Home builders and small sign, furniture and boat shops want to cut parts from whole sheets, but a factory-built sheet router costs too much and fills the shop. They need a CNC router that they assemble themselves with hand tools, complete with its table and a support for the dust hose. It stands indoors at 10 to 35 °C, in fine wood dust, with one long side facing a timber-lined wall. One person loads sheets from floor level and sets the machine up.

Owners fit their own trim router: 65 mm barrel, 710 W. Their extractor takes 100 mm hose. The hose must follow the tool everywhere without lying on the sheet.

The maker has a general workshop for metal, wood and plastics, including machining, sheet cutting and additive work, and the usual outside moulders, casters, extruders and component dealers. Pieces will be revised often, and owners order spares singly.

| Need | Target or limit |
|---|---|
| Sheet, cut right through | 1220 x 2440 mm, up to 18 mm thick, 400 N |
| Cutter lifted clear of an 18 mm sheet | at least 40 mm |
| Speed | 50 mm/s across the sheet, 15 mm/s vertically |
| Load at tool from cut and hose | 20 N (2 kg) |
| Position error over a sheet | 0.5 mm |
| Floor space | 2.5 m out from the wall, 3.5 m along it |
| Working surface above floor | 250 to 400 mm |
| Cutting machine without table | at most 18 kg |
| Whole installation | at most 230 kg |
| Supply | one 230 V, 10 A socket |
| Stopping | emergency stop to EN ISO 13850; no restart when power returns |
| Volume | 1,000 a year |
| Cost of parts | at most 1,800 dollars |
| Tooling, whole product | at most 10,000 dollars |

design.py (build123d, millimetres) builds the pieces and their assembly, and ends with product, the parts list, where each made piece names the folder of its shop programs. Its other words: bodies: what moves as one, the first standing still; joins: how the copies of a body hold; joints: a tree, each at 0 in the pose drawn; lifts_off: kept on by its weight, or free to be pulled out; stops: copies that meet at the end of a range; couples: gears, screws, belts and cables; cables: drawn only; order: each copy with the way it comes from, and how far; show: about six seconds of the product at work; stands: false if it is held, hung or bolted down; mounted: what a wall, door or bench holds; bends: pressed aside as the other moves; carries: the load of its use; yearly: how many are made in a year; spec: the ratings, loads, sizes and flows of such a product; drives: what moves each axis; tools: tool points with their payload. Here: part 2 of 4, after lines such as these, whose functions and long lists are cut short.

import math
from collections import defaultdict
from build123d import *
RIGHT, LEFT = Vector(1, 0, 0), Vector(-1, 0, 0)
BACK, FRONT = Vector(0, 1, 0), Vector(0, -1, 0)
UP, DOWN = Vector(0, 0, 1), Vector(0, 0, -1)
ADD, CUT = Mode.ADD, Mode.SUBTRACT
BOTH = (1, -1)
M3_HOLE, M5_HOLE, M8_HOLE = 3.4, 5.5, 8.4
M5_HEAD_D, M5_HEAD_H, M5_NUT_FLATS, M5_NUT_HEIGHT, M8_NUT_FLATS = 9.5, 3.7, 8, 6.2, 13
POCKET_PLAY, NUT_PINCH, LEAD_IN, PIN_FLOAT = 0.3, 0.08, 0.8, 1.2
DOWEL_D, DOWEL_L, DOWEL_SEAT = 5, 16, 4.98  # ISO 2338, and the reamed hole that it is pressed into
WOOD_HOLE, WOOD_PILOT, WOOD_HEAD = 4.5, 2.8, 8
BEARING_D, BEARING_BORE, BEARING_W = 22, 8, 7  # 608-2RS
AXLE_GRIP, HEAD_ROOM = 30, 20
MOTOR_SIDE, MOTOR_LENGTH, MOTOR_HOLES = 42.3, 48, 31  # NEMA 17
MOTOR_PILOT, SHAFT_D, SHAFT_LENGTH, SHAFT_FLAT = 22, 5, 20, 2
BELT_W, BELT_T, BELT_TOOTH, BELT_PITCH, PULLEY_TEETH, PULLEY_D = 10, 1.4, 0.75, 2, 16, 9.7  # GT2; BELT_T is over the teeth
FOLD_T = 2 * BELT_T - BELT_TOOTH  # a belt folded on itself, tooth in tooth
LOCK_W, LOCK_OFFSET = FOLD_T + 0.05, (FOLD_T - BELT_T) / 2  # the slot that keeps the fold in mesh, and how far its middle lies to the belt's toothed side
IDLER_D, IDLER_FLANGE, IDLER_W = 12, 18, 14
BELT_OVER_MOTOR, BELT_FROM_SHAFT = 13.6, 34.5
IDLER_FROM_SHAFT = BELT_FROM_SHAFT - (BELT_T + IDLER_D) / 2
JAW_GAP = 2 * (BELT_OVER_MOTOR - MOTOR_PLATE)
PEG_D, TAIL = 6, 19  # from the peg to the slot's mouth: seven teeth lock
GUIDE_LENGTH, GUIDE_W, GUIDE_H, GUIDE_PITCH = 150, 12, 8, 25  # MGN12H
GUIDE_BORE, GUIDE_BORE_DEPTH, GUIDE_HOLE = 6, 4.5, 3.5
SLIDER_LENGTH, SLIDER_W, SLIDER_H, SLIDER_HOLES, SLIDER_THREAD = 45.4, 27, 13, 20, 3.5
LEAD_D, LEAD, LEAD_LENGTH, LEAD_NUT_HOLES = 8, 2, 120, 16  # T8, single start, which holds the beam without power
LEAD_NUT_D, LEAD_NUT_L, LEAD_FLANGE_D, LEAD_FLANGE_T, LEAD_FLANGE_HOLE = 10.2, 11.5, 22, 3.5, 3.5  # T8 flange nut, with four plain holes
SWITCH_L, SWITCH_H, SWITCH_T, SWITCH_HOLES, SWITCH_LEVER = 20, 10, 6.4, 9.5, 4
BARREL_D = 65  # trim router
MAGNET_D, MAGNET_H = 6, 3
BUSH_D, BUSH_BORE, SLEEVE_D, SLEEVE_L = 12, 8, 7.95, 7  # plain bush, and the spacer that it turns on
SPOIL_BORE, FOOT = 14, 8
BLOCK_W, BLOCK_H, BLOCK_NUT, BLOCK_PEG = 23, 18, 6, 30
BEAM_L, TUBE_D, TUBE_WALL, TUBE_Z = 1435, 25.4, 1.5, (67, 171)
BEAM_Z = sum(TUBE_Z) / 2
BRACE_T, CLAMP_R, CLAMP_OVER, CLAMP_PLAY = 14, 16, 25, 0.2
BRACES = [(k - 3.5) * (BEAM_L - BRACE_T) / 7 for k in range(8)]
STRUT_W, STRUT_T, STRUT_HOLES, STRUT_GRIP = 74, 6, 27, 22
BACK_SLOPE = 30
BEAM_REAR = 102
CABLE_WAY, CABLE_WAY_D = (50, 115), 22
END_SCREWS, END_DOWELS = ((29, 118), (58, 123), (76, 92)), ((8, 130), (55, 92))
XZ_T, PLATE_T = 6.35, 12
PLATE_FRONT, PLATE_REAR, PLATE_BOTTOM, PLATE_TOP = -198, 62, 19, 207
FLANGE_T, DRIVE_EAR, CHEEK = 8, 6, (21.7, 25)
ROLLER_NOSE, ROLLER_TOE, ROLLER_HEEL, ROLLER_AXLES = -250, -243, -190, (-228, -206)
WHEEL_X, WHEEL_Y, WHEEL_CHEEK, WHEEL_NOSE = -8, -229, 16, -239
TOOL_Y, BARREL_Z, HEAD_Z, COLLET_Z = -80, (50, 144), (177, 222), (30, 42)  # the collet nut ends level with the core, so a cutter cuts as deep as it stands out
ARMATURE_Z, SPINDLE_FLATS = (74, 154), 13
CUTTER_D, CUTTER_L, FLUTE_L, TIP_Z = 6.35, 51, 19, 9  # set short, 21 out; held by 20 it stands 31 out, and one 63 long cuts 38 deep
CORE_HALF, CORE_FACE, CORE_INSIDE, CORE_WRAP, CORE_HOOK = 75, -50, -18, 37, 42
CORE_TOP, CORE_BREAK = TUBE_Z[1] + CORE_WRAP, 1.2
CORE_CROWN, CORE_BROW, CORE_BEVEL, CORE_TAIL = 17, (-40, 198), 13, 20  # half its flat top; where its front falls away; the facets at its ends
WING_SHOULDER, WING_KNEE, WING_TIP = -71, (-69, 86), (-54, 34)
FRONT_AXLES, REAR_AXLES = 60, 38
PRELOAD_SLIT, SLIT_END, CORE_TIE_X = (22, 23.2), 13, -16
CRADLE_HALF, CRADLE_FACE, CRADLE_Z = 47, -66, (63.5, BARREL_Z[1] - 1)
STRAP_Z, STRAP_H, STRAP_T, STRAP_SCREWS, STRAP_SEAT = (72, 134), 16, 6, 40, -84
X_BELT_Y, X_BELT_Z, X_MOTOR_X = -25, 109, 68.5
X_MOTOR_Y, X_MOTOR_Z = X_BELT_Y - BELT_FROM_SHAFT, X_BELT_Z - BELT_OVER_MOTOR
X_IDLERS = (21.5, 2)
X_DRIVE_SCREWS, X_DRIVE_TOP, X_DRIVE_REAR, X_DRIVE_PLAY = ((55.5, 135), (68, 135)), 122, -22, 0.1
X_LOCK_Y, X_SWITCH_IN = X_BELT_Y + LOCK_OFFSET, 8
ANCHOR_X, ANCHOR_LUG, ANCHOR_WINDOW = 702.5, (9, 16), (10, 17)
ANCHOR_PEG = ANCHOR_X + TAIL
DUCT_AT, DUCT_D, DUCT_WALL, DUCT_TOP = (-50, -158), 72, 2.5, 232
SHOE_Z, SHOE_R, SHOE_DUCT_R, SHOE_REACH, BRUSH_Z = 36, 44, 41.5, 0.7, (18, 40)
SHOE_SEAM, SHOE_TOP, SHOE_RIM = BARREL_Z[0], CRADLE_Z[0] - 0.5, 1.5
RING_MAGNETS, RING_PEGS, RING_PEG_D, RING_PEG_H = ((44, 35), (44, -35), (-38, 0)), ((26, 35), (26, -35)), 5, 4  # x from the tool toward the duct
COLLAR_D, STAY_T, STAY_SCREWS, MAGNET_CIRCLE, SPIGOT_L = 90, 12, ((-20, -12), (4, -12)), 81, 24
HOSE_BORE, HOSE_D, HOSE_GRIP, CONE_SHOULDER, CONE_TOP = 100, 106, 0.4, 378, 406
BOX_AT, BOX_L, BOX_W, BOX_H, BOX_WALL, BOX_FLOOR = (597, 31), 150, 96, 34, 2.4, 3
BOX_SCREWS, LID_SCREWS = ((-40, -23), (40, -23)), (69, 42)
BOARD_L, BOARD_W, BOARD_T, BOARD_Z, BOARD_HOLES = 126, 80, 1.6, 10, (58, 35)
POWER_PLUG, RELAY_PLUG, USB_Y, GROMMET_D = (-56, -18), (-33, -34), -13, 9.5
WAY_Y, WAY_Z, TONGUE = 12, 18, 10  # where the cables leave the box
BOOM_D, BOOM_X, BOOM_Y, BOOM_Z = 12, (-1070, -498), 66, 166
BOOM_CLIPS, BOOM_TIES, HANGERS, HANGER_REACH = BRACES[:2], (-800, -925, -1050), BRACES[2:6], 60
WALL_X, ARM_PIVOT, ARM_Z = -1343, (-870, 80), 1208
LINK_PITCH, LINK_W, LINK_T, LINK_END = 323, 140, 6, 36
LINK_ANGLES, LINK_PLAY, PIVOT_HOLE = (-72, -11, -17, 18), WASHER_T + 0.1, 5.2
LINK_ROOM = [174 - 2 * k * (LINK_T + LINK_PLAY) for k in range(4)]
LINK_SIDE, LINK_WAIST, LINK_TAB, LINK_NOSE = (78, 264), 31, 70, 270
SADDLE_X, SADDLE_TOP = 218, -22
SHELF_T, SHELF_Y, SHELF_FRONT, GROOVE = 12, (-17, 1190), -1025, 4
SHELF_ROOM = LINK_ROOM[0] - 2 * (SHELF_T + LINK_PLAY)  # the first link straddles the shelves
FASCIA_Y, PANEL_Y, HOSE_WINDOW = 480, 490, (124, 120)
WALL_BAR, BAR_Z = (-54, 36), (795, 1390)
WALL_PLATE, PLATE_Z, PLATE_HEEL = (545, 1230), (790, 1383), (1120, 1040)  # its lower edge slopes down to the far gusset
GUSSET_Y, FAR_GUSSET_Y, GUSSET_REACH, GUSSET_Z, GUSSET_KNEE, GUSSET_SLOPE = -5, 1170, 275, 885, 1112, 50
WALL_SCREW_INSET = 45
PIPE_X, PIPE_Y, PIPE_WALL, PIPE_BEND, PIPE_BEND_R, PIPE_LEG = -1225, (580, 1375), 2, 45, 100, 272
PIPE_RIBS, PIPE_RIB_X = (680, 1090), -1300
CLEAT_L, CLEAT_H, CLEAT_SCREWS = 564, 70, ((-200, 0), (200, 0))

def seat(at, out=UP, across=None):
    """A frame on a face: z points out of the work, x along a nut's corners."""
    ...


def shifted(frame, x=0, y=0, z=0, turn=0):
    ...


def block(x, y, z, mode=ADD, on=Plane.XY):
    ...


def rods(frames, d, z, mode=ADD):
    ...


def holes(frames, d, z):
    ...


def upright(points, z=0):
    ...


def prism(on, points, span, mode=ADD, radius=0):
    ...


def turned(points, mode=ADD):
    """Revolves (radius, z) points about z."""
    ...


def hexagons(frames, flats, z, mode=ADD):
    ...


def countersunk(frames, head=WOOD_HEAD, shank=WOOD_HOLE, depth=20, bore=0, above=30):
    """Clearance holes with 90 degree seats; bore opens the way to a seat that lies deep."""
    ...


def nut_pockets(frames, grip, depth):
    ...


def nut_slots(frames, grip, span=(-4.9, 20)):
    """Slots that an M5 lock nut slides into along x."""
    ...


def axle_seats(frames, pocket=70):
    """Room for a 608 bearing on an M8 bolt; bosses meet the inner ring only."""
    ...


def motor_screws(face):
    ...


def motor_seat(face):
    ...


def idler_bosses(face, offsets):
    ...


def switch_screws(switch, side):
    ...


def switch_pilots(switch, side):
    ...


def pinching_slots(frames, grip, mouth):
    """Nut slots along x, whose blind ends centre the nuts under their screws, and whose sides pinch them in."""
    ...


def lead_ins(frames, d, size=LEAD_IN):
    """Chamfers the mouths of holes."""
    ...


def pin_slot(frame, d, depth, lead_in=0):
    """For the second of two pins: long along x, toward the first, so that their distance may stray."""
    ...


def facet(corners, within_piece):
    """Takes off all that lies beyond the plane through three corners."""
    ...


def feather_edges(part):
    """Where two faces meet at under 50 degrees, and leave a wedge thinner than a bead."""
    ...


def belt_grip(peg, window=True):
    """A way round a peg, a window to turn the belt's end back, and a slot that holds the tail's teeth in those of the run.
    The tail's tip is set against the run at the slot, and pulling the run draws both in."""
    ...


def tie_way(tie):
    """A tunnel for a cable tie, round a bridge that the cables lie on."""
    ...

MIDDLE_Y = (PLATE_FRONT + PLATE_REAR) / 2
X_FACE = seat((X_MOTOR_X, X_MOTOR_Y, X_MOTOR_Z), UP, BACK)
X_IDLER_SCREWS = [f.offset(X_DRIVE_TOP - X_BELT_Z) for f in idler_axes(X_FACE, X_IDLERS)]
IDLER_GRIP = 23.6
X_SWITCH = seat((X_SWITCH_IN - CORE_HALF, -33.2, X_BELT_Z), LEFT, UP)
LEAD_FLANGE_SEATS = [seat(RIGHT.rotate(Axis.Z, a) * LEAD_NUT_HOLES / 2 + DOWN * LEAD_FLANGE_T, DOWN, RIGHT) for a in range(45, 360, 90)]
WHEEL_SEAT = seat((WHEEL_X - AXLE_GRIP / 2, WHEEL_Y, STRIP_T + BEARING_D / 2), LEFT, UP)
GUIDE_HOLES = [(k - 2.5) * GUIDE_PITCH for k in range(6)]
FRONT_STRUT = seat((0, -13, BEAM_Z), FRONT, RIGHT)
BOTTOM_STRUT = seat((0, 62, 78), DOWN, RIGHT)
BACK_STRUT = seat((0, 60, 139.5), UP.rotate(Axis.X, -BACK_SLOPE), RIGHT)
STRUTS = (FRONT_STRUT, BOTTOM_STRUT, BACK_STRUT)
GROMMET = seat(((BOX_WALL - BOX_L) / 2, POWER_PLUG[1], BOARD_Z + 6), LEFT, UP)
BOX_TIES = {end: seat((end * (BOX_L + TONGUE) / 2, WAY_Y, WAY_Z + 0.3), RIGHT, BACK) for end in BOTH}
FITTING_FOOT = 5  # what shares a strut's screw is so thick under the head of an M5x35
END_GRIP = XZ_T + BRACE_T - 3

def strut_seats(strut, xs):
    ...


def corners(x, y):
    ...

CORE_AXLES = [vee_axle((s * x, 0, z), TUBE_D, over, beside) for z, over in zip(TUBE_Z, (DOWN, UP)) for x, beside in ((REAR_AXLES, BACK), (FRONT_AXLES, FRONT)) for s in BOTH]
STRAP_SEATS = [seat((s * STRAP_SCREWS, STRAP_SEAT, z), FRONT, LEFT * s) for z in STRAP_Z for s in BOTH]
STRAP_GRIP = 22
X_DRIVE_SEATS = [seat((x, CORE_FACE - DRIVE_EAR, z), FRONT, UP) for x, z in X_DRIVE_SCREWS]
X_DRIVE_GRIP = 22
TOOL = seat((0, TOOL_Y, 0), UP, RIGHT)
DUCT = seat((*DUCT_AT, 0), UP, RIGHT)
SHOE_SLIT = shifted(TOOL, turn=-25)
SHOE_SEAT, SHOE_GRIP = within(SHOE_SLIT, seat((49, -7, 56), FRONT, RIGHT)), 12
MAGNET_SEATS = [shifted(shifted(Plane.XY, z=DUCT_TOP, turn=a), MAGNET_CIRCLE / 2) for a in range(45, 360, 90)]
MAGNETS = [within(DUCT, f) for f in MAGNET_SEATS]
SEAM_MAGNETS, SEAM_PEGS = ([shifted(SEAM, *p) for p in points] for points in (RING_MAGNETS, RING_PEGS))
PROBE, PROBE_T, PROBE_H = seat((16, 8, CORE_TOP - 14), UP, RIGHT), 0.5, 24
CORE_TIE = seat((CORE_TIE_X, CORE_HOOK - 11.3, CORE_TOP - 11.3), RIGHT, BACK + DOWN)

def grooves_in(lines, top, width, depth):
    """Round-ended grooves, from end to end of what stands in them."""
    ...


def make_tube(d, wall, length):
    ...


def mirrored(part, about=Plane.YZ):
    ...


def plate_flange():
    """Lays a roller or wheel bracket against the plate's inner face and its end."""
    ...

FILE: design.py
def make_wheel_bracket():
    """Carries one bearing as a wheel, with the axle's nut sunk in its cheek; drawn with x outward, like the right side's pieces."""
    with BuildPart() as bracket:
        prism(Plane.YZ, [(WHEEL_Y - 5, PLATE_BOTTOM), (ROLLER_HEEL, PLATE_BOTTOM), (ROLLER_HEEL, 70), (PLATE_FRONT, 64), (WHEEL_Y - 5, 37), (WHEEL_NOSE, 31), (WHEEL_NOSE, 23)], (WHEEL_X - AXLE_GRIP / 2, WHEEL_CHEEK))
        prism(Plane.XY, [(WHEEL_CHEEK, WHEEL_Y + 10), (WHEEL_CHEEK, PLATE_FRONT), (PLATE_T, PLATE_FRONT)], (0, 80), CUT)
        prism(Plane.XY, [(WHEEL_X - AXLE_GRIP / 2, WHEEL_Y + 12), (-FLANGE_T - 3, ROLLER_HEEL), (WHEEL_X - AXLE_GRIP / 2, ROLLER_HEEL)], (0, 80), CUT)
        plate_flange()
        axle_seats([WHEEL_SEAT], 10)
        block((6.5, BEARING_D), (-BEARING_D, 2), [s * (BEARING_W + 1) / 2 - AXLE_GRIP / 2 for s in BOTH], CUT, WHEEL_SEAT)  # the wheel shows through the nose
        block((0, -BEARING_D), (-2.5, 2.5), (-AXLE_GRIP, -AXLE_GRIP - 10), CUT, WHEEL_SEAT)
    return bracket.part


def make_front_wheel_bracket():
    return mirrored(make_wheel_bracket())


def make_rear_wheel_bracket():
    return mirrored(make_front_wheel_bracket(), Plane.XZ.offset(-MIDDLE_Y))


# ================================================================ beam
def make_x_tube():
    return make_tube(TUBE_D, TUBE_WALL, BEAM_L)


def make_strut(extra=()):
    with BuildPart() as strut:
        block((-BEAM_L / 2, BEAM_L / 2), (-STRUT_W / 2, STRUT_W / 2), (0, -STRUT_T))
        holes(strut_seats(Plane.XY, BRACES) + upright(extra), M5_HOLE, (0, -STRUT_T))
    return strut.part


def make_back_strut():
    return make_strut([(BOX_AT[0] + x, BOX_AT[1] + y) for x, y in BOX_SCREWS])


def on_back(y, z=0):
    """A point of the back strut's slope, as seen along the beam."""
    return tuple(BACK_STRUT.from_local_coords((0, y, z)))[1:]


def make_brace(end=0):
    """Two open clamps, which the front strut's screws draw shut, and a seat for each strut. An end brace has the XZ plate's nuts, and a hole and a slot for its dowels, which fix the router's tram."""
    front, bottom = FRONT_STRUT.origin.Y + STRUT_T, BOTTOM_STRUT.origin.Z + STRUT_T
    low, high = TUBE_Z[0] + 6, TUBE_Z[1] - 6
    tail = (BEAM_REAR - BACK_STRUT.origin.Y + STRUT_T * math.sin(math.radians(BACK_SLOPE))) / math.cos(math.radians(BACK_SLOPE))
    rise, bore = 2 * CLAMP_R * math.tan(math.radians(CLAMP_OVER)), TUBE_D + CLAMP_PLAY
    with BuildPart() as brace:
        with BuildSketch(Plane.YZ):
            Polygon((front, low), (14, low), (BOTTOM_STRUT.origin.Y - STRUT_W / 2, bottom), (BEAM_REAR, bottom), on_back(tail, -STRUT_T), on_back(-STRUT_W / 2, -STRUT_T), (14, high), (front, high), align=None)
            for z, s in zip(TUBE_Z, (-1, 1)):
                with Locations((0, z)):
                    Circle(CLAMP_R)
                    Circle(bore / 2, mode=CUT)
                    Polygon((0, 0), (2 * s * CLAMP_R, s * rise), (0, 3 * s * CLAMP_R), (-2 * s * CLAMP_R, s * rise), align=None, mode=CUT)
                with Locations((front + 5.25, z - s * 24)):
                    SlotOverall(32, 1.5, rotation=90, mode=CUT)
            if not end:
                with Locations(CABLE_WAY):
                    Circle(CABLE_WAY_D / 2, mode=CUT)
                with Locations((16, BEAM_Z - 6)):
                    SlotOverall(20, 13, rotation=90, mode=CUT)
        extrude(amount=BRACE_T / 2, both=True)
        seats = [shifted(f, turn=180 * end) for strut in STRUTS for f in strut_seats(strut, [0])]
        holes(seats, M5_HOLE, (0, -31))
        pinching_slots(seats, STRUT_GRIP, BRACE_T / 2)
        lead_ins([seat((s * BRACE_T / 2, 0, z), RIGHT * s) for s in BOTH for z in TUBE_Z], bore)
        if end:
            seats = [seat((BRACE_T / 2 + XZ_T, y, z), RIGHT, BACK) for y, z in END_SCREWS]
            holes(seats, M5_HOLE, (0, -30))
            nut_pockets(seats, END_GRIP, 3)
            near, far = (Vector(BRACE_T / 2, y, z) for y, z in END_DOWELS)
            holes([seat(near, RIGHT)], DOWEL_D + 0.1, (0, -BRACE_T))  # a printed hole closes by as much
            lead_ins([seat(near, RIGHT)], DOWEL_D + 0.1)
            pin_slot(seat(far, RIGHT, near - far), DOWEL_D + 0.1, -BRACE_T, LEAD_IN)
    return brace.part


def make_right_end_brace():
    return make_brace(end=1)


def make_left_end_brace():
    return mirrored(make_right_end_brace())


ANCHOR_SEAT = shifted(FRONT_STRUT, BRACES[-1], -STRUT_HOLES, FITTING_FOOT)


def make_belt_anchor():
    """Sits on the end brace's lower screw, and bears on the XZ plate when the belt pulls. Its peg stands between two lugs in the plate's window, which leaves the whole block for the slot."""
    face, bottom = FRONT_STRUT.origin.Y, TUBE_Z[0] + CLAMP_R + 1
    with BuildPart() as anchor:
        block((ANCHOR_X, BEAM_L / 2), (face, X_BELT_Y - 8), (bottom, X_BELT_Z + 8))
        block((ANCHOR_X - 24, BEAM_L / 2), (face, face - 4), (bottom, X_BELT_Z + 16))
        wide, high = (size / 2 for size in ANCHOR_LUG)
        block((BEAM_L / 2, ANCHOR_PEG + PEG_D), (X_LOCK_Y - wide, X_LOCK_Y + wide), (X_BELT_Z - high, X_BELT_Z + high))
        peg = seat((ANCHOR_PEG, X_LOCK_Y, X_BELT_Z), UP, BACK)
        block((-wide, wide), (ANCHOR_PEG - BEAM_L / 2, -PEG_D), (-BELT_W / 2 - 0.3, BELT_W / 2 + 0.3), CUT, peg)
        rods([peg], PEG_D, (-high, high))
        belt_grip(peg, window=False)
        holes([ANCHOR_SEAT], M5_HOLE, (0, -FITTING_FOOT))
        holes([ANCHOR_SEAT], 10.2, (0, 20))
    return anchor.part


def make_control_box():
    with BuildPart() as box:
        with BuildSketch():
            RectangleRounded(BOX_L, BOX_W, 6)
        extrude(amount=BOX_H)
        with BuildSketch(Plane.XY.offset(BOX_FLOOR)):
            RectangleRounded(BOX_L - 2 * BOX_WALL, BOX_W - 2 * BOX_WALL, 3.6)
        extrude(amount=BOX_H, mode=CUT)
        rods(upright(corners(*LID_SCREWS)), 9, (0, BOX_H))
        holes(upright(corners(*LID_SCREWS), BOX_H), 2.3, (0, -10))
        rods(upright(corners(*BOARD_HOLES)), 7, (0, BOARD_Z))
        holes(upright(corners(*BOARD_HOLES), BOARD_Z), 2.3, (0, -9))
        holes(upright(BOX_SCREWS), M5_HOLE, (0, BOX_FLOOR))
        block((-BOX_L, BOX_L), (WAY_Y - 10, WAY_Y + 10), (WAY_Z, BOX_H), CUT)
        for end, tie in BOX_TIES.items():
            block((end * BOX_L / 2, end * (BOX_L / 2 + TONGUE)), (WAY_Y - 9, WAY_Y + 9), (0, WAY_Z))
            tie_way(tie)
        block((0, BOX_L), (USB_Y - 8, USB_Y + 8), (BOARD_Z + 1, BOX_H), CUT)  # for the USB plug
        holes([GROMMET], GROMMET_D, (-BOX_WALL, BOX_WALL))
        with Locations((0, BOX_W / 2, BOX_H / 2 + 2)), GridLocations(10, 0, 11, 1):
            Box(4, 3 * BOX_WALL, 16, mode=CUT)  # vents
    return box.part


def make_box_lid():
    with BuildPart() as lid:
        with BuildSketch():
            RectangleRounded(BOX_L, BOX_W, 6)
            with Locations((0, 12)), GridLocations(8, 0, 14, 1):
                SlotOverall(40, 3.5, rotation=90, mode=CUT)
        extrude(amount=BOX_WALL)
        chamfer(lid.faces().sort_by(Axis.Z)[-1].outer_wire().edges(), 0.8)
        holes(upright(corners(*LID_SCREWS)), 3.3, (0, BOX_WALL))
    return lid.part


def make_controller_board():
    with BuildPart() as board:
        block((-BOARD_L / 2, BOARD_L / 2), (-BOARD_W / 2, BOARD_W / 2), (0, BOARD_T))
        holes(upright(corners(*BOARD_HOLES)), 3.2, (0, BOARD_T))
    return board.part


def make_boom_clip():
    """Shares a brace's two screws on the back strut; y down its slope."""
    _, y, z = BACK_STRUT.to_local_coords(Vector(0, BOOM_Y, BOOM_Z))
    with BuildPart() as clip:
        with BuildSketch(Plane.YZ):
            Rectangle(2 * STRUT_HOLES + 14, FITTING_FOOT, align=(Align.CENTER, Align.MIN))
            Polygon((6 - STRUT_HOLES, FITTING_FOOT), (STRUT_HOLES - 6, FITTING_FOOT), (y + 7, z), (y - 7, z), align=None)
            with Locations((y, z)):
                Circle(BOOM_D / 2 + 4)
                Circle(BOOM_D / 2 + 0.1, mode=CUT)
        extrude(amount=BRACE_T / 2, both=True)
        holes(strut_seats(Plane.XY, [0]), M5_HOLE, (0, FITTING_FOOT))
    return clip.part


def make_cable_hanger():
    """Keeps the carriage's cables on the beam's back. It shares a brace's lower screw, and the strut's edge keeps it from turning."""
    heel, step, edge = STRUT_HOLES - 7, STRUT_HOLES + 5.5, STRUT_W / 2 + 0.3
    with BuildPart() as hanger:
        prism(Plane.YZ, [(heel, 0), (edge, 0), (edge, -3), (HANGER_REACH + 4, -3), (HANGER_REACH + 8, 1), (HANGER_REACH + 6, 24), (HANGER_REACH + 1, 24), (HANGER_REACH, 8),
                         (step, 8), (step, FITTING_FOOT), (heel, FITTING_FOOT)], (-BRACE_T / 2, BRACE_T / 2), radius=0.8)
        holes(upright([(0, STRUT_HOLES)]), M5_HOLE, (0, FITTING_FOOT))
    return hanger.part


def make_cord_boom():
    with BuildPart() as boom:
        Cylinder(BOOM_D / 2, BOOM_X[1] - BOOM_X[0])
    return boom.part


# ================================================================ carriage
X_DRIVE_CORNER = [(31.5, X_DRIVE_REAR), (31.5, -41), (CRADLE_HALF + 0.4, -57)]


def make_core_wing():
    """The left wing stands out flush with the cradle, and tapers to a tip beside the dust shoe."""
    low, shoulder = TUBE_Z[0], (CRADLE_FACE, CRADLE_Z[1])
    knee, tip = ((x, CRADLE_FACE, z) for x, z in (WING_KNEE, WING_TIP))
    heel = (-CORE_HALF, CORE_FACE, low - 9)
    with BuildPart() as wing:
        prism(Plane.YZ, [CORE_BROW, shoulder, tip[1:], (CRADLE_FACE + 8, WING_TIP[1]), (-41, low - 18), (-30, low)], (-CORE_HALF, -CRADLE_HALF))
        prism(Plane.YZ, [CORE_BROW, shoulder, (CORE_BROW[0], CRADLE_Z[1])], (-CRADLE_HALF, 0))
        for corner in ((WING_SHOULDER, *shoulder), tip):
            facet([corner, knee, heel], (0, 0, BEAM_Z))
    return wing.part


def core_facets():
    """Three corners of each facet at the core's right end."""
    low, high = TUBE_Z
    end, inner, tail = CORE_HALF, CORE_HALF - CORE_BEVEL, CORE_HOOK - CORE_TAIL
    found = [[(end, tail, low), (end, tail, high), (end - CORE_TAIL, CORE_HOOK, high)]]
    for tube, s in ((low, -1), (high, 1)):
        crown, eave, hook = (tube + s * z for z in (CORE_WRAP, CORE_WRAP - CORE_BEVEL, 14))
        found += [[(inner, 0, crown), (inner, CORE_CROWN, crown), (end, 0, eave)], [(inner, CORE_CROWN, crown), (end - CORE_TAIL, CORE_HOOK, hook), (end, tail, hook - s * 2)]]
    return found + [[(inner, -CORE_CROWN, CORE_TOP), (inner, *CORE_BROW), (end, -CORE_CROWN, CORE_TOP - CORE_BEVEL)]]


def make_core():
    """Hooks round both tubes, and cradles the router. Its ends are cut to facets, close round the bearings."""
    low, high = TUBE_Z
    bottom, relief, middle = low - CORE_WRAP, CLAMP_R + 1.3, (0, 0, BEAM_Z)
    flank = math.radians(50)
    touch = (BARREL_D / 2 * math.sin(flank), TOOL_Y + BARREL_D / 2 * math.cos(flank))
    mouth = (touch[0] + (touch[1] - TOOL_Y) / math.tan(flank), TOOL_Y)
    wing = make_core_wing()
    with BuildPart() as core:
        with BuildSketch(Plane.YZ):
            Polygon((-22, bottom), (CORE_CROWN, bottom), (CORE_HOOK, low - 14), (CORE_HOOK - 2, low + 4), (CORE_INSIDE, low + 4), (CORE_INSIDE, high - 4), (CORE_HOOK - 2, high - 4), (CORE_HOOK, high + 14),
                    (CORE_CROWN, CORE_TOP), (-CORE_CROWN, CORE_TOP), CORE_BROW, (CORE_FACE, CRADLE_Z[1]), (CORE_FACE, low - 9), align=None)
        extrude(amount=CORE_HALF, both=True)
        add(wing)
        for s in BOTH:
            for points in core_facets():
                facet([(s * x, y, z) for x, y, z in points], middle)
        for s, foot in ((1, (CORE_HALF, CORE_FACE, CRADLE_Z[1])), (-1, (WING_SHOULDER, CRADLE_FACE, CRADLE_Z[1]))):
            facet([(s * (CORE_HALF - CORE_BEVEL), *CORE_BROW), (s * CORE_HALF, -24, high + 10), foot], middle)
        holes([seat((0, 0, z), RIGHT) for z in TUBE_Z], 2 * relief, (-CORE_HALF, CORE_HALF))
        block((-CRADLE_HALF, CRADLE_HALF), (CRADLE_FACE, -40), CRADLE_Z)
        holes([TOOL], BARREL_D, CRADLE_Z)
        prism(Plane.XY, [touch, (-touch[0], touch[1]), (-mouth[0], mouth[1]), mouth], CRADLE_Z, CUT)
        holes([TOOL], 2 * SHOE_R + 4, (0, CRADLE_Z[0]))
        holes([TOOL], 2 * CRADLE_HALF + 1, (CRADLE_Z[1], CORE_TOP))
        # Room for the X motor, its drive, the belt and the switch
        block((CRADLE_HALF, CORE_HALF), (CRADLE_FACE, X_MOTOR_Y + MOTOR_SIDE / 2 + 0.4), (X_MOTOR_Z - MOTOR_LENGTH - 4, X_MOTOR_Z), CUT)
        # The drive is a tenon in this pocket, which takes the belt's moment off its two screws; a channel passes the idlers' screws.
        (end, rear), (_, heel), (toe, front) = X_DRIVE_CORNER
        play, idlers = X_DRIVE_PLAY, X_MOTOR_Y + IDLER_FROM_SHAFT
        prism(Plane.XY, [(end - play, rear + play), (end - play, heel - play), (toe - 0.4, front - play), (CORE_HALF, front - play), (CORE_HALF, rear + play)], (X_MOTOR_Z - play, X_DRIVE_TOP + play), CUT)
        block((X_MOTOR_X - X_IDLERS[0] - 6, CORE_HALF), (idlers - 7, idlers + 5.3), (X_MOTOR_Z - 5, X_DRIVE_TOP + 5), CUT)
        block((-CORE_HALF, CORE_HALF), (X_BELT_Y - 2.5, 0), (X_BELT_Z - 7, X_BELT_Z + 7), CUT)
        block((-CORE_HALF, X_SWITCH.origin.X + 17), (X_SWITCH.origin.Y - SWITCH_T / 2, 0), (X_BELT_Z - 11, X_BELT_Z + 11), CUT)
        block((-CORE_HALF, X_SWITCH.origin.X), (X_LOCK_Y - BLOCK_W / 2 - 2, 0), (X_BELT_Z - 11, X_BELT_Z + 11), CUT)
        switch_pilots(X_SWITCH, 1)
        # Wires cross behind the router, rise in a groove, and are tied at the top.
        holes([seat((0, X_SWITCH.origin.Y - 1, X_BELT_Z), RIGHT)], 5, (-60, 0))
        block((-7, 7), (TOOL_Y, -30), (CRADLE_Z[0], CORE_TOP), CUT)
        tie_way(CORE_TIE)
        block((-10.3, 10.3), (-0.5, 0.5), (0, 20), CUT, PROBE)
        axle_seats(CORE_AXLES)
        # The bolts' heads lie in open notches; the outer ones run out through the ends' facets.
        for frame in CORE_AXLES:
            block((0, CORE_WRAP), (-HEAD_ROOM / 2, HEAD_ROOM / 2), (0, CORE_WRAP), CUT, frame)
            if abs(frame.origin.X) > REAR_AXLES + HEAD_ROOM:
                block((-HEAD_ROOM / 2, CORE_WRAP), (0, math.copysign(CORE_WRAP, frame.origin.X * frame.y_dir.X)), (0, CORE_WRAP), CUT, frame)
        # The two lower front bolts cross a slit: drawing it shut swings the lower hook onto its tube, and sets the bearings' preload.
        block((-BEARING_D / 2, SLIT_END), (-2 * CORE_HALF, 2 * CORE_HALF), [-depth for depth in PRELOAD_SLIT], CUT, CORE_AXLES[2])
        holes(STRAP_SEATS, M5_HOLE, (0, -32))
        nut_slots(STRAP_SEATS, STRAP_GRIP, (-4.9, 24))
        holes(X_DRIVE_SEATS, M5_HOLE, (0, -32))
        nut_pockets(X_DRIVE_SEATS, X_DRIVE_GRIP, 20)
        holes(upright(STAY_SCREWS, CORE_TOP), 3.2, (0, -14))
        # Where pockets and slots run out at a slant, their thin lips are taken off
        prism(Plane.YZ, [(-48, high - 11), (-70, high - 11), (-70, high - 33)], [s * (M8_NUT_FLATS + POCKET_PLAY) / 2 - FRONT_AXLES for s in BOTH], CUT)
        chamfer(feather_edges(core.part), CORE_BREAK)
    return core.part

def make_x_drive():
    """The motor hangs under the lower jaw; the body slides into the core's pocket, and the hipped roof screws to its right wing."""
    left, right = X_DRIVE_CORNER[-1][0], X_MOTOR_X + MOTOR_SIDE / 2
    front, rear = X_MOTOR_Y - MOTOR_SIDE / 2 - 3, X_MOTOR_Y + MOTOR_SIDE / 2
    jaws, eave, ridge = (X_BELT_Z - JAW_GAP / 2, X_BELT_Z + JAW_GAP / 2), X_DRIVE_TOP - 2, CRADLE_Z[1]
    with BuildPart() as drive:
        prism(Plane.XY, [*X_DRIVE_CORNER, (left, front), (right - 4, front), (right, front + 4), (right, rear), (75.5, rear + 2), (75.5, X_DRIVE_REAR)], (X_MOTOR_Z, ridge))
        block((0, left), (front, 0), (X_DRIVE_TOP, ridge), CUT)
        block((0, 75.5), (CORE_FACE, 0), (X_DRIVE_TOP, ridge), CUT)
        block((0, right), (rear, 0), (X_DRIVE_TOP, ridge), CUT)
        hip, inside = (CORE_HALF, front + ridge - eave, ridge), X_FACE.origin
        facet([hip, (left, front, eave), (right, front, eave)], inside)
        facet([hip, (right, front, eave), (right, rear, ridge - 4)], inside)
        chamfer(drive.faces().sort_by(Axis.X)[0].edges().filter_by(Axis.Y), LEAD_IN)
        block((0, right), (front + 4.5, 0), jaws, CUT)
        block((left, left + 2.4), (front, -58), jaws)
        block((right - 2.4, right), (front + 4, -46), jaws)
        motor_seat(X_FACE)
        holes(motor_screws(X_FACE), 6.2, (0, ridge))
        idler_bosses(X_FACE, X_IDLERS)
        nut_pockets(X_IDLER_SCREWS, IDLER_GRIP, 3)
        holes(X_DRIVE_SEATS, M5_HOLE, (0, -DRIVE_EAR))
        holes(X_DRIVE_SEATS, 10.2, (0, 30))
    return drive.part


def make_tool_strap():
    """Stands 3 off the core, so that its screws clamp the router; z from its middle."""
    with BuildPart() as strap:
        with BuildSketch():
            with Locations((0, TOOL_Y)):
                RegularPolygon(BARREL_D / 2 + STRAP_T - 1, 12, major_radius=False, rotation=15)
                Rectangle(2 * CRADLE_HALF, 2 * (TOOL_Y - STRAP_SEAT))
            with Locations((0, TOOL_Y)):
                Rectangle(2 * CRADLE_HALF, CRADLE_FACE - 3 - TOOL_Y, align=(Align.CENTER, Align.MIN))
                Circle(BARREL_D / 2, mode=CUT)
                Rectangle(BARREL_D, BARREL_D, align=(Align.CENTER, Align.MIN), mode=CUT)
            with Locations((0, CRADLE_FACE - 3)):
                Rectangle(3 * CRADLE_HALF, BARREL_D, align=(Align.CENTER, Align.MIN), mode=CUT)
        extrude(amount=STRAP_H / 2, both=True)
        seats = [seat((s * STRAP_SCREWS, STRAP_SEAT, 0), FRONT) for s in BOTH]
        holes(seats, M5_HOLE, (0, -20))
        holes(seats, 10, (0, 30))
        for angle in (-120, -90, -60):
            block((0, BARREL_D), (-3.5, 3.5), (-4, 4), CUT, shifted(TOOL, turn=angle))
    return strap.part


def toward_duct(reach):
    return Vector(0, TOOL_Y) + (Vector(DUCT_AT) - Vector(0, TOOL_Y)) * reach


def shoe_outline(z, inset=0, reach=SHOE_REACH):
    """The outline round the router and, so far toward it, the duct."""
    r, q = SHOE_R - inset, SHOE_DUCT_R - inset
    a, b = toward_duct(0), toward_duct(reach)
    spread = math.degrees(math.acos((r - q) / (b - a).length))
    one, other = ((b - a).normalized().rotate(Axis.Z, s * spread) for s in BOTH)
    with BuildSketch(Plane.XY.offset(z)) as outline:
        with BuildLine():
            near = ThreePointArc(a + one * r, a - (b - a).normalized() * r, a + other * r)
            far = ThreePointArc(b + one * q, b + (b - a).normalized() * q, b + other * q)
            for end in (0, 1):
                Line(near @ end, far @ end)
        make_face()
    return outline.sketch


def shoe_reach(z):
    """How far toward the duct the shoe reaches, as it leans out above the brush."""
    return SHOE_REACH + (1 - SHOE_REACH) * (z - BRUSH_Z[1]) / (SHOE_TOP - SHOE_RIM - BRUSH_Z[1])


def leaning_part(heights):
    """The shoe's body between two heights, with the duct's way through it."""
    loft([shoe_outline(z, reach=shoe_reach(z)) for z in heights], ruled=True)
    mouths = []
    for z in heights:
        with BuildSketch(Plane.XY.offset(z)) as mouth, Locations(toward_duct(shoe_reach(z) - 0.02 * (z == BRUSH_Z[1]))):
            Circle(DUCT_D / 2 - DUCT_WALL)
        mouths.append(mouth.sketch)
    loft(mouths, ruled=True, mode=CUT)


def make_dust_shoe():
    """A split collar clamps the end of the router's barrel; the duct leans out and rises beside it. Collet nut and spindle flats lie below it."""
    lug = SHOE_R + 12
    with BuildPart() as shoe:
        leaning_part((SHOE_SEAM, SHOE_TOP - SHOE_RIM))
        extrude(shoe_outline(SHOE_TOP, reach=1), SHOE_RIM, dir=DOWN)
        holes([Plane(toward_duct(shoe_reach(SHOE_SEAM + SHOE_RIM)))], DUCT_D - 2 * DUCT_WALL - 0.4, (SHOE_SEAM, SHOE_SEAM + 2 * SHOE_RIM))
        rods([DUCT], DUCT_D, (SHOE_TOP, DUCT_TOP - 2))  # short of the cone, which sits on the stay
        holes([DUCT], DUCT_D - 2 * DUCT_WALL, (SHOE_TOP - SHOE_RIM, DUCT_TOP))
        block((0, lug), (-7, 7), (SHOE_SEAM, SHOE_TOP), on=SHOE_SLIT)
        holes([TOOL], BARREL_D + 0.2, (SHOE_SEAM, SHOE_TOP))
        lead_ins([TOOL.offset(SHOE_TOP)], BARREL_D + 0.2)
        block((0, lug), (-1, 1), (SHOE_SEAM, SHOE_TOP), CUT, SHOE_SLIT)
        holes([SHOE_SEAT], M5_HOLE, (0, -20))
        nut_pockets([SHOE_SEAT], SHOE_GRIP, 2)
        holes(SEAM_MAGNETS, MAGNET_D + 0.2, (0, MAGNET_H))
        holes(SEAM_PEGS[:1], RING_PEG_D + POCKET_PLAY, (0, RING_PEG_H + 1))
        pin_slot(shifted(SEAM_PEGS[1], turn=90), RING_PEG_D + POCKET_PLAY, RING_PEG_H + 1)
    return shoe.part


def make_brush_ring():
    """Hangs under the shoe on magnets, and pulls off by hand for the spanners. Two pegs take the brush's drag."""
    with BuildPart() as ring:
        leaning_part((BRUSH_Z[1], SHOE_SEAM))
        loft([shoe_outline(BRUSH_Z[1], 7.5), shoe_outline(SHOE_SEAM, 16)], ruled=True, mode=CUT)
        for outer, inner in ((0, 2.8), (5.8, 7.5)):
            extrude(shoe_outline(SHOE_Z, outer) - shoe_outline(SHOE_Z, inner), BRUSH_Z[1] - SHOE_Z, dir=UP)
        holes(SEAM_MAGNETS, MAGNET_D + 0.2, (0, -MAGNET_H))
        rods(SEAM_PEGS, RING_PEG_D, (0, RING_PEG_H))
        chamfer(ring.edges().group_by(Axis.Z)[-1], LEAD_IN)
    return ring.part


def make_duct_stay():
    """Holds the duct's top to the core, and carries the magnets for the cone."""
    x, y = DUCT_AT
    with BuildPart() as stay:
        prism(Plane.XY, [(x - 24, y), (x, y), (x, -48), (-26, -22), (14, -22), (14, -2), (x - 4, -2), (x - 24, -22)], (CORE_TOP, CORE_TOP + STAY_T), radius=4)
        rods([DUCT], COLLAR_D, (CORE_TOP, DUCT_TOP))
        holes([DUCT], DUCT_D + 0.4, (CORE_TOP, DUCT_TOP))
        holes(MAGNETS, MAGNET_D + 0.2, (0, -MAGNET_H))
        countersunk(upright(STAY_SCREWS, CORE_TOP + FOOT), bore=WOOD_HEAD + 0.6)
    return stay.part


def make_dust_cone():
    """Lifts off the duct with the hose. Its spigot takes the hose's sideways pull, and the magnets only its lift; about the duct's axis."""
    spigot, hose, tip = DUCT_D / 2 - DUCT_WALL - 0.3, HOSE_BORE / 2, DUCT_TOP - SPIGOT_L
    with BuildPart() as cone:
        turned([(spigot - 0.8, tip), (spigot, tip + 2), (spigot, DUCT_TOP), (COLLAR_D / 2, DUCT_TOP), (COLLAR_D / 2, DUCT_TOP + 11), (35, DUCT_TOP + 23), (43, CONE_SHOULDER - 22), (55, CONE_SHOULDER - 3), (55, CONE_SHOULDER - 1),
                (hose, CONE_SHOULDER + 5), (hose, CONE_TOP), (hose - 2.4, CONE_TOP), (hose - 2.4, CONE_SHOULDER), (40.6, CONE_SHOULDER - 22), (32.6, DUCT_TOP + 23), (spigot - 2, DUCT_TOP), (spigot - 2, tip)])
        holes(MAGNET_SEATS, MAGNET_D + 0.2, (0, MAGNET_H))
    return cone.part


# ================================================================ hose arm
def link_frames():
    """Each link's frame at its pivot, x along the link."""
    frames = [seat((*ARM_PIVOT, ARM_Z), UP, RIGHT.rotate(Axis.Z, LINK_ANGLES[0]))]
    for before, angle in zip(LINK_ANGLES, LINK_ANGLES[1:]):
        frames.append(shifted(frames[-1], LINK_PITCH, turn=angle - before))
    return frames


LINKS = link_frames()
TAB = (sum(LINK_SIDE) / 2 - LINK_TAB / 2, sum(LINK_SIDE) / 2 + LINK_TAB / 2)


def make_link_plate(nose=LINK_PITCH):
    """Top or bottom of a link; the sides' tabs sit in its notches. It has a bush at its own pivot, and carries the next link's."""
    half = [(-LINK_END, 26), (LINK_SIDE[0] - 8, LINK_W / 2)] + ([(LINK_SIDE[1] + 8, LINK_W / 2), (nose + LINK_END, 26)] if nose else [(LINK_SIDE[1], LINK_W / 2)])
    with BuildPart() as plate:
        with BuildSketch() as outline:
            Polygon(*[(x, -y) for x, y in half], *reversed(half), align=None)
            fillet([v for v in outline.vertices() if v.X != LINK_SIDE[1]], 30)
        extrude(amount=LINK_T)
        for s in BOTH:
            block((TAB[0] - 0.1, TAB[1] + 0.1), (s * (LINK_W / 2 - LINK_T), s * LINK_W), (0, LINK_T), CUT)
        if not nose:
            holes(upright([(LINK_SIDE[1], 0)]), HOSE_D + 8, (0, LINK_T))
        holes([Plane.XY], BUSH_D + 0.1, (0, LINK_T))
        if nose == LINK_PITCH:
            holes(upright([(LINK_PITCH, 0)]), PIVOT_HOLE, (0, LINK_T))
    return plate.part


def make_end_link_top():
    return make_link_plate(LINK_NOSE)


def make_end_link_bottom():
    return make_link_plate(0)


def make_link_side(k):
    """Each link is lower than the one before, and fits between its plates."""
    half = LINK_ROOM[k] / 2
    with BuildPart() as side:
        with BuildSketch():
            with BuildLine():
                for s, (near, far) in zip(BOTH, (LINK_SIDE, LINK_SIDE[::-1])):
                    a, b = TAB[::s]
                    Polyline((near, -s * half), (a, -s * half), (a, -s * (half + LINK_T)), (b, -s * (half + LINK_T)), (b, -s * half), (far, -s * half))
                    ThreePointArc((far, -s * half), (far - s * LINK_WAIST, 0), (far, s * half))
            make_face()
        extrude(amount=LINK_T / 2, both=True)
    return side.part


def make_hose_saddle(k):
    """A rib across a link, in which the hose lies."""
    with BuildPart() as saddle:
        block((LINK_T - LINK_W / 2, LINK_W / 2 - LINK_T), (-LINK_ROOM[k] / 2, SADDLE_TOP), (0, SHELF_T))
        holes([Plane.XY], HOSE_D + 2, (0, SHELF_T))
    return saddle.part


WALL = seat((WALL_X, 0, 0), RIGHT, BACK)
HOUSED_X = WALL_X + SHELF_T - GROOVE
SHELF_Z = (ARM_Z - SHELF_ROOM / 2, ARM_Z + SHELF_ROOM / 2)
FASCIA_X, GUSSET_TIP = SHELF_FRONT - 11, WALL_X + GUSSET_REACH
GROOVE_W = SHELF_T + 0.3
# Grooves, from end to end of what stands in them, in each board's own plane
SHELF_LINES = [z + s * SHELF_T / 2 for z, s in zip(SHELF_Z, (-1, 1))]
BAR_GROOVES = [((GUSSET_Y, GUSSET_Z), (GUSSET_Y, SHELF_LINES[1])), *[((y, z), (WALL_BAR[1], z)) for y, z in zip((GUSSET_Y, SHELF_Y[0]), SHELF_LINES)]]
PLATE_GROOVES = [*[((WALL_PLATE[0], z), (SHELF_Y[1], z)) for z in SHELF_LINES], ((FAR_GUSSET_Y, GUSSET_Z), (FAR_GUSSET_Y, SHELF_LINES[0]))]
PIPE_RIB_SPAN, PANEL_SPAN = ((x, FASCIA_X - SHELF_T / 2) for x in (PIPE_RIB_X, HOUSED_X))
LOW_GROOVES = [((FASCIA_X, FASCIA_Y), (FASCIA_X, SHELF_Y[1])), [(x, PANEL_Y) for x in PANEL_SPAN], *[[(x, y) for x in PIPE_RIB_SPAN] for y in PIPE_RIBS]]
TOP_GROOVES = [*[[(x, -y) for x, y in line] for line in LOW_GROOVES], ((HOUSED_X, -GUSSET_Y), (GUSSET_TIP, -GUSSET_Y))]
GUSSET_GROOVES = [((-HOUSED_X, SHELF_LINES[0]), (-GUSSET_TIP, SHELF_LINES[0]))]
SHELF_EDGE = [(ARM_PIVOT[0] + 44, ARM_PIVOT[1] - 19, LINK_END), (SHELF_FRONT, FASCIA_Y - 12, LINK_END), (SHELF_FRONT, SHELF_Y[1]), (HOUSED_X, SHELF_Y[1])]
BAR_SCREWS = [(sum(WALL_BAR) / 2, z + s * WALL_SCREW_INSET) for z, s in zip(BAR_Z, BOTH)]
PLATE_SCREWS = [(y + a * WALL_SCREW_INSET, z + b * WALL_SCREW_INSET) for y, a, low in zip(WALL_PLATE, BOTH, (PLATE_HEEL[1], PLATE_Z[0])) for z, b in zip((low, PLATE_Z[1]), BOTH)]


def make_grooved_board(points, grooves=(), screws=(), pivots=()):
    """A third number at a point rounds that corner."""
    with BuildPart() as board:
        with BuildSketch() as outline:
            Polygon(*[p[:2] for p in points], align=None)
            for x, y, radius in (p for p in points if len(p) == 3):
                fillet(outline.vertices().sort_by_distance((x, y))[0], radius)
        extrude(amount=SHELF_T, dir=UP)
        grooves_in(grooves, SHELF_T, GROOVE_W, GROOVE)
        if screws:
            countersunk(upright(screws, SHELF_T))
        if pivots:
            holes(upright(pivots), PIVOT_HOLE, (0, SHELF_T))
    return board.part


def oblong(x, y, *radius):
    return [(x[a], y[b], *radius) for a, b in ((0, 0), (1, 0), (1, 1), (0, 1))]


def make_wall_bar():
    return make_grooved_board(oblong(WALL_BAR, BAR_Z, 44), BAR_GROOVES, BAR_SCREWS)


def make_wall_plate():
    (near, far), (low, high) = WALL_PLATE, PLATE_Z
    points = [(near, PLATE_HEEL[1]), (PLATE_HEEL[0], low), (far, low), (far, high), (near, high)]
    return make_grooved_board([(*p, WALL_SCREW_INSET) for p in points], PLATE_GROOVES, PLATE_SCREWS)


def make_deck_cleat():
    """Screwed to the wall; the deck's edge lies on it."""
    return make_grooved_board(oblong((-CLEAT_L / 2, CLEAT_L / 2), (-CLEAT_H / 2, CLEAT_H / 2)), screws=CLEAT_SCREWS)


def make_low_shelf():
    housed = GUSSET_Y + SHELF_T / 2 - GROOVE
    return make_grooved_board([(HOUSED_X, housed), (GUSSET_TIP, housed), *SHELF_EDGE], LOW_GROOVES, pivots=[ARM_PIVOT])


def make_top_shelf():
    """Drawn upside down, with its grooves on top."""
    points = [(HOUSED_X, SHELF_Y[0]), (GUSSET_TIP + SHELF_T, SHELF_Y[0]), *SHELF_EDGE]
    return make_grooved_board([(x, -y, *radius) for x, y, *radius in reversed(points)], TOP_GROOVES, pivots=[(ARM_PIVOT[0], -ARM_PIVOT[1])])


BETWEEN_SHELVES = (SHELF_Z[0] - GROOVE, SHELF_Z[1] + GROOVE)


def make_fascia():
    return make_grooved_board(oblong((FASCIA_Y, SHELF_Y[1]), BETWEEN_SHELVES))


def make_end_panel():
    """Closes the wall box's near end, but for the window that the hose leaves by."""
    with BuildPart() as panel:
        block(PANEL_SPAN, BETWEEN_SHELVES, (0, SHELF_T))
        with BuildSketch(), Locations((PIPE_X, ARM_Z)):
            RectangleRounded(*HOSE_WINDOW, 6)
        extrude(amount=SHELF_T, mode=CUT)
    return panel.part


def make_pipe_rib():
    """Stands between the shelves, and carries the wall pipe."""
    with BuildPart() as rib:
        block(PIPE_RIB_SPAN, BETWEEN_SHELVES, (0, SHELF_T))
        holes(upright([(PIPE_X, ARM_Z)]), HOSE_BORE + 0.4, (0, SHELF_T))
    return rib.part


def gusset_outline(top):
    """As seen from the rear."""
    toe = GUSSET_TIP - (GUSSET_KNEE - GUSSET_Z) / math.tan(math.radians(GUSSET_SLOPE))
    return [(-HOUSED_X, GUSSET_Z), (-HOUSED_X, top), (-GUSSET_TIP, top), (-GUSSET_TIP, GUSSET_KNEE), (-toe, GUSSET_Z, 90)]


def make_gusset():
    """Stands under the top shelf; the low shelf is housed in its back."""
    return make_grooved_board(gusset_outline(BETWEEN_SHELVES[1]), GUSSET_GROOVES)


def make_far_gusset():
    """Stands under the low shelf."""
    return make_grooved_board(gusset_outline(SHELF_Z[0] - SHELF_T))


# ================================================================ bought parts
def make_pan_screw(d, length, head, height):
    with BuildPart() as screw:
        turned([(0, -length), (d / 2, -length), (d / 2, 0), (head / 2, 0), (head / 2, 0.45 * height), (0.3 * head, height), (0, height)])
    return screw.part


def make_countersunk_screw(d, length, head, point=0):
    with BuildPart() as screw:
        turned([(0, -length), (d / 2, point - length), (d / 2, (d - head) / 2), (head / 2, 0), (0, 0)])
    return screw.part


def make_grub_screw():
    with BuildPart() as screw:
        rods([Plane.XY], 3, (0, -4))
    return screw.part


def make_axle_bolt():
    with BuildPart() as bolt:
        hexagons([Plane.XY], M8_NUT_FLATS, (0, 5.3))
        rods([Plane.XY], BEARING_BORE, (0, -40))
    return bolt.part


def make_lock_nut(d, flats, body, height):
    with BuildPart() as nut:
        hexagons([Plane.XY], flats, (0, body))
        rods([Plane.XY], 0.88 * flats, (body, height))
        holes([Plane.XY], d, (0, height))
    return nut.part


def make_ring(outside, bore, z):
    with BuildPart() as ring:
        rods([Plane.XY], outside, z)
        holes([Plane.XY], bore, z)
    return ring.part


def make_dowel():
    r = DOWEL_D / 2
    with BuildPart() as pin:
        turned([(0, 0), (r - 0.5, 0), (r, 0.5), (r, DOWEL_L - 0.5), (r - 0.5, DOWEL_L), (0, DOWEL_L)])
    return pin.part


def make_magnet():
    with BuildPart() as magnet:
        rods([Plane.XY], MAGNET_D, (0, MAGNET_H))
    return magnet.part


def make_motor():
    """End bells and stator; the shaft leaves the face along z."""
    bell = 9
    with BuildPart() as motor:
        for z, corner in (((0, -bell), 3), ((-bell, bell - MOTOR_LENGTH), 6), ((bell - MOTOR_LENGTH, -MOTOR_LENGTH), 3)):
            with BuildSketch(Plane.XY.offset(z[1])) as section:
                Rectangle(MOTOR_SIDE, MOTOR_SIDE)
                chamfer(section.vertices(), corner)
            extrude(amount=z[0] - z[1])
        rods([Plane.XY], MOTOR_PILOT, (0, 2))
        block((0, MOTOR_SIDE / 2 + 4), (-6, 6), (2 - MOTOR_LENGTH, 8 - MOTOR_LENGTH))  # keyed plug
        holes([Plane.XY], 26.2, (-bell + 1, bell - 1 - MOTOR_LENGTH))
        with BuildSketch(Plane.XY.offset(bell - MOTOR_LENGTH)):
            with PolarLocations(15.5, 8, 22.5):
                Circle(3.2)  # winding slots between the eight poles
        extrude(amount=MOTOR_LENGTH - 2 * bell, mode=CUT)
        holes([Plane.XY], SHAFT_D + 0.1, (2, -MOTOR_LENGTH))
        holes(upright(corners(MOTOR_HOLES / 2, MOTOR_HOLES / 2)), 3, (0, -6))
        holes(upright(corners(MOTOR_HOLES / 2, MOTOR_HOLES / 2), -MOTOR_LENGTH), 5.6, (0, 1.5))
    return motor.part


def make_rotor():
    middle = -MOTOR_LENGTH / 2
    with BuildPart() as rotor:
        rods([Plane.XY], SHAFT_D, (1 - MOTOR_LENGTH, SHAFT_LENGTH))
        for s in BOTH:
            rods([Plane.XY], 26, (middle + s * 1.5, middle + s * 15.9))
        rods([Plane.XY], 22, (middle - 1.5, middle + 1.5))
        block((SHAFT_FLAT, SHAFT_D), (-SHAFT_D, SHAFT_D), (2.5, SHAFT_LENGTH), CUT)
    return rotor.part


def grub_seats(spots):
    """Set screws 4 long, whose tips stand at (radius, z, angle)."""
    return [seat(RIGHT.rotate(Axis.Z, angle) * (r + 4) + UP * z, RIGHT.rotate(Axis.Z, angle)) for r, z, angle in spots]


PULLEY_GRUBS = grub_seats([(SHAFT_FLAT, 5, 0), (SHAFT_D / 2, 5, 90)])
COUPLER_GRUBS = grub_seats([(SHAFT_FLAT, 8, 0), (LEAD_D / 2, SHAFT_LENGTH + 4, 0)])


def make_pulley():
    """z from the motor's face."""
    teeth = (BELT_OVER_MOTOR - 5.5, BELT_OVER_MOTOR + 5.5)
    with BuildPart() as pulley:
        with BuildSketch(Plane.XY.offset(teeth[0])):
            Circle(PULLEY_D / 2)
            with PolarLocations(PULLEY_D / 2 - 0.15, PULLEY_TEETH):
                Circle(0.6, mode=CUT)
        extrude(amount=teeth[1] - teeth[0])
        rods([Plane.XY], 13, (2.5, teeth[0]))
        rods([Plane.XY], 13, (teeth[1], SHAFT_LENGTH))
        holes([Plane.XY], SHAFT_D, (0, SHAFT_LENGTH))
        holes(PULLEY_GRUBS, 3, (-5, 2))
    return pulley.part


def make_idler():
    half = [(2.55, IDLER_W / 2), (IDLER_FLANGE / 2, IDLER_W / 2), (IDLER_FLANGE / 2, 5.5), (IDLER_D / 2, 5.5)]
    with BuildPart() as idler:
        turned(half + [(r, -z) for r, z in reversed(half)])
    return idler.part


def make_coupler():
    with BuildPart() as coupler:
        rods([Plane.XY], 19, (2.5, 27.5))
        for z in (12, 14.5, 17, 19.5):
            turned([(7, z), (10, z), (10, z + 0.6), (7, z + 0.6)], CUT)
        holes([Plane.XY], SHAFT_D, (0, SHAFT_LENGTH))
        holes([Plane.XY], LEAD_D, (SHAFT_LENGTH, 28))
        holes(COUPLER_GRUBS, 3, (-5, 5))
    return coupler.part


def make_lead_screw():
    r = LEAD_D / 2
    flanks = [p for z in range(9, LEAD_LENGTH - 1, 2) for p in ((r, z), (r - 0.9, z + 0.6), (r, z + 1.2))]
    with BuildPart() as screw:
        turned([(0, 0), (r, 0), *flanks, (r, LEAD_LENGTH), (0, LEAD_LENGTH)])
    return screw.part


def make_lead_nut():
    with BuildPart() as nut:
        rods([Plane.XY], LEAD_FLANGE_D, (0, -LEAD_FLANGE_T))
        rods([Plane.XY], LEAD_NUT_D, (0, LEAD_NUT_L))
        holes([Plane.XY], LEAD_D + 0.05, (-LEAD_FLANGE_T, LEAD_NUT_L))
        holes(LEAD_FLANGE_SEATS, LEAD_FLANGE_HOLE, (0, -LEAD_FLANGE_T))
    return nut.part


def guide_section(play):
    half = [(GUIDE_W / 2 + play, 0), (GUIDE_W / 2 + play, 4.4 + play), (GUIDE_W / 2 - 1 + play, 4.9), (GUIDE_W / 2 - 1 + play, 6.1), (GUIDE_W / 2 + play, 6.6 - play), (GUIDE_W / 2 + play, GUIDE_H + play)]
    return half + [(-y, z) for y, z in reversed(half)]


GUIDE_SEATS = upright([(x, 0) for x in GUIDE_HOLES], GUIDE_H - GUIDE_BORE_DEPTH)


def make_guide_rail():
    """Pan heads on its flat seats let it float until the blocks have lined it up."""
    with BuildPart() as rail:
        prism(Plane.YZ, guide_section(0), (-GUIDE_LENGTH / 2, GUIDE_LENGTH / 2))
        holes(GUIDE_SEATS, GUIDE_HOLE, (0, -GUIDE_H))
        holes(GUIDE_SEATS, GUIDE_BORE, (0, GUIDE_H))
    return rail.part


def make_guide_block():
    with BuildPart() as slider:
        block((-16.2, 16.2), (-SLIDER_W / 2, SLIDER_W / 2), (3, SLIDER_H))
        block((-SLIDER_LENGTH / 2, SLIDER_LENGTH / 2), (0.4 - SLIDER_W / 2, SLIDER_W / 2 - 0.4), (3, SLIDER_H - 0.5))  # end caps with wipers
        prism(Plane.YZ, guide_section(0.03), (-SLIDER_LENGTH, SLIDER_LENGTH), CUT)
        holes(upright(corners(SLIDER_HOLES / 2, SLIDER_HOLES / 2), SLIDER_H), 3, (0, -SLIDER_THREAD))
    return slider.part


def make_switch():
    """x along it, z toward the lever."""
    with BuildPart() as switch:
        block((-SWITCH_L / 2, SWITCH_L / 2), (-SWITCH_T / 2, SWITCH_T / 2), (0, -SWITCH_H))
        for x in (-8, 0, 8):
            block((x - 0.3, x + 0.3), (-1.5, 1.5), (-SWITCH_H, -SWITCH_H - 3))
        holes(switch_screws(Plane.XY, 1), 2.7, (0, -SWITCH_T))
    return switch.part


def make_switch_lever():
    with BuildPart() as lever:
        prism(Plane.XZ, [(-9.3, 0), (-7, 0), (9, SWITCH_LEVER - 0.3), (9, SWITCH_LEVER), (-7, 0.3), (-9.3, 0.3)], (-2, 2))
    return lever.part


def make_belt(span):
    # The straight run along y between two eyes. Its teeth face +x, and both tails lie in mesh on that side; teeth left out
    with BuildPart() as belt:
        with BuildSketch():
            Rectangle(BELT_T, span)
            for s in BOTH:
                with Locations((LOCK_OFFSET, s * (span - TAIL) / 2)):
                    Rectangle(FOLD_T, TAIL)
                with Locations((LOCK_OFFSET, s * span / 2)):
                    Circle(PEG_D / 2 + BELT_T)
                    Circle(PEG_D / 2, mode=CUT)
        extrude(amount=BELT_W / 2, both=True)
    return belt.part


def make_belt_loop(idlers):
    # The stretch of a fixed belt that runs in round the pulley; it travels with its drive
    idler_r, pulley_r = (IDLER_D + BELT_T) / 2 + 0.02, (PULLEY_D + BELT_T) / 2 + 0.02
    wheels = [(Vector(IDLER_FROM_SHAFT, idlers[0]), -idler_r), (Vector(0, 0), pulley_r), (Vector(IDLER_FROM_SHAFT, idlers[1]), -idler_r)]
    legs = [math.degrees(math.atan2((b - a).Y, (b - a).X) - math.asin((q - r) / (b - a).length)) for (a, r), (b, q) in zip(wheels, wheels[1:])]
    headings = [-130, *legs, -50]
    with BuildPart() as loop:
        with BuildSketch(Plane.XY.offset(BELT_OVER_MOTOR)):
            with BuildLine():
                arcs = []
                for (centre, r), start, end in zip(wheels, headings, headings[1:]):
                    sense = math.copysign(1, r)
                    sweep_angle = sense * (sense * (end - start) % 360)
                    arcs.append([centre + FRONT.rotate(Axis.Z, start + t * sweep_angle) * r for t in (0, 0.5, 1)])
                    ThreePointArc(*arcs[-1])
                for a, b in zip(arcs, arcs[1:]):
                    Line(a[-1], b[0])
                offset(amount=BELT_T / 2)
            make_face()
        extrude(amount=BELT_W / 2, both=True)
    return loop.part


def make_router_barrel():
    """The aluminium motor housing; about the tool's axis."""
    r, (low, high) = BARREL_D / 2, ARMATURE_Z
    with BuildPart() as barrel:
        turned([(6.05, BARREL_Z[0]), (r, BARREL_Z[0]), (r, BARREL_Z[1]), (38, BARREL_Z[1] + 16), (39, HEAD_Z[0]), (6.05, HEAD_Z[0]), (6.05, high), (17.5, high), (17.5, low), (6.05, low)])
        for frame in (seat((0, 0, HEAD_Z[0] - 11), way) for way in (RIGHT, LEFT)):
            rods([frame], 15, (20, 40))  # brush caps
    return barrel.part


def make_router_head():
    with BuildPart() as head:
        with BuildSketch(Plane.XY.offset(HEAD_Z[0])):
            Circle(39)
        with BuildSketch(Plane.XY.offset(HEAD_Z[0] + 8)):
            RectangleRounded(80, 80, 27)
        loft()
        extrude(head.faces().sort_by(Axis.Z)[-1], HEAD_Z[1] - HEAD_Z[0] - 8, dir=UP)
        chamfer(head.faces().sort_by(Axis.Z)[-1].edges(), 7)
        with Locations((0, 8, HEAD_Z[1])), GridLocations(7, 0, 7, 1):
            Box(3, 26, 6, mode=CUT)  # air inlets
        block((-10, 10), (-42, -38), (HEAD_Z[0] + 12, HEAD_Z[0] + 22))  # switch
        rods(upright([(22, -16)]), 20, (HEAD_Z[1] - 8, HEAD_Z[1] + 1.5))  # speed dial
        rods(upright([(-20, 20)]), 13, (HEAD_Z[1] - 8, HEAD_Z[1] + 26))  # cord guard
    return head.part


def make_router_spindle():
    """Armature and shaft, with flats for the second spanner."""
    low, high, nose = ARMATURE_Z[0] + 0.1, ARMATURE_Z[1] - 0.1, BARREL_Z[0] - 0.5
    with BuildPart() as spindle:
        turned([(0, COLLET_Z[1]), (7.5, COLLET_Z[1]), (7.5, nose), (6, nose), (6, low), (17, low), (17, high), (6, high), (6, HEAD_Z[0] - 2), (0, HEAD_Z[0] - 2)])
        for s in BOTH:
            block((s * SPINDLE_FLATS / 2, s * SPINDLE_FLATS), (-8, 8), (COLLET_Z[1] + 1, nose - 1), CUT)
        holes([Plane.XY], CUTTER_D + 0.2, (0, TIP_Z + CUTTER_L))
    return spindle.part


def make_collet():
    # The collet in its nut
    with BuildPart() as collet:
        hexagons([Plane.XY], 17, COLLET_Z)
        holes([Plane.XY], CUTTER_D, COLLET_Z)
    return collet.part


def make_cutter():
    with BuildPart() as cutter:
        rods([Plane.XY], CUTTER_D, (TIP_Z, TIP_Z + CUTTER_L))
        for s in BOTH:
            block((0, s * 4), (s * 0.6, s * 4), (TIP_Z, TIP_Z + FLUTE_L), CUT)  # straight flutes
    return cutter.part


def make_brush():
    with BuildPart() as brush:
        extrude(shoe_outline(BRUSH_Z[0], 3) - shoe_outline(BRUSH_Z[0], 5.6), BRUSH_Z[1] - BRUSH_Z[0], dir=UP)
        rim = shoe_outline(BRUSH_Z[0], 4.3).wire()
        with Locations(*[seat(rim @ (k / 36), UP, rim % (k / 36)) for k in range(36)]):
            Box(1.2, 6, 32, mode=CUT)
    return brush.part
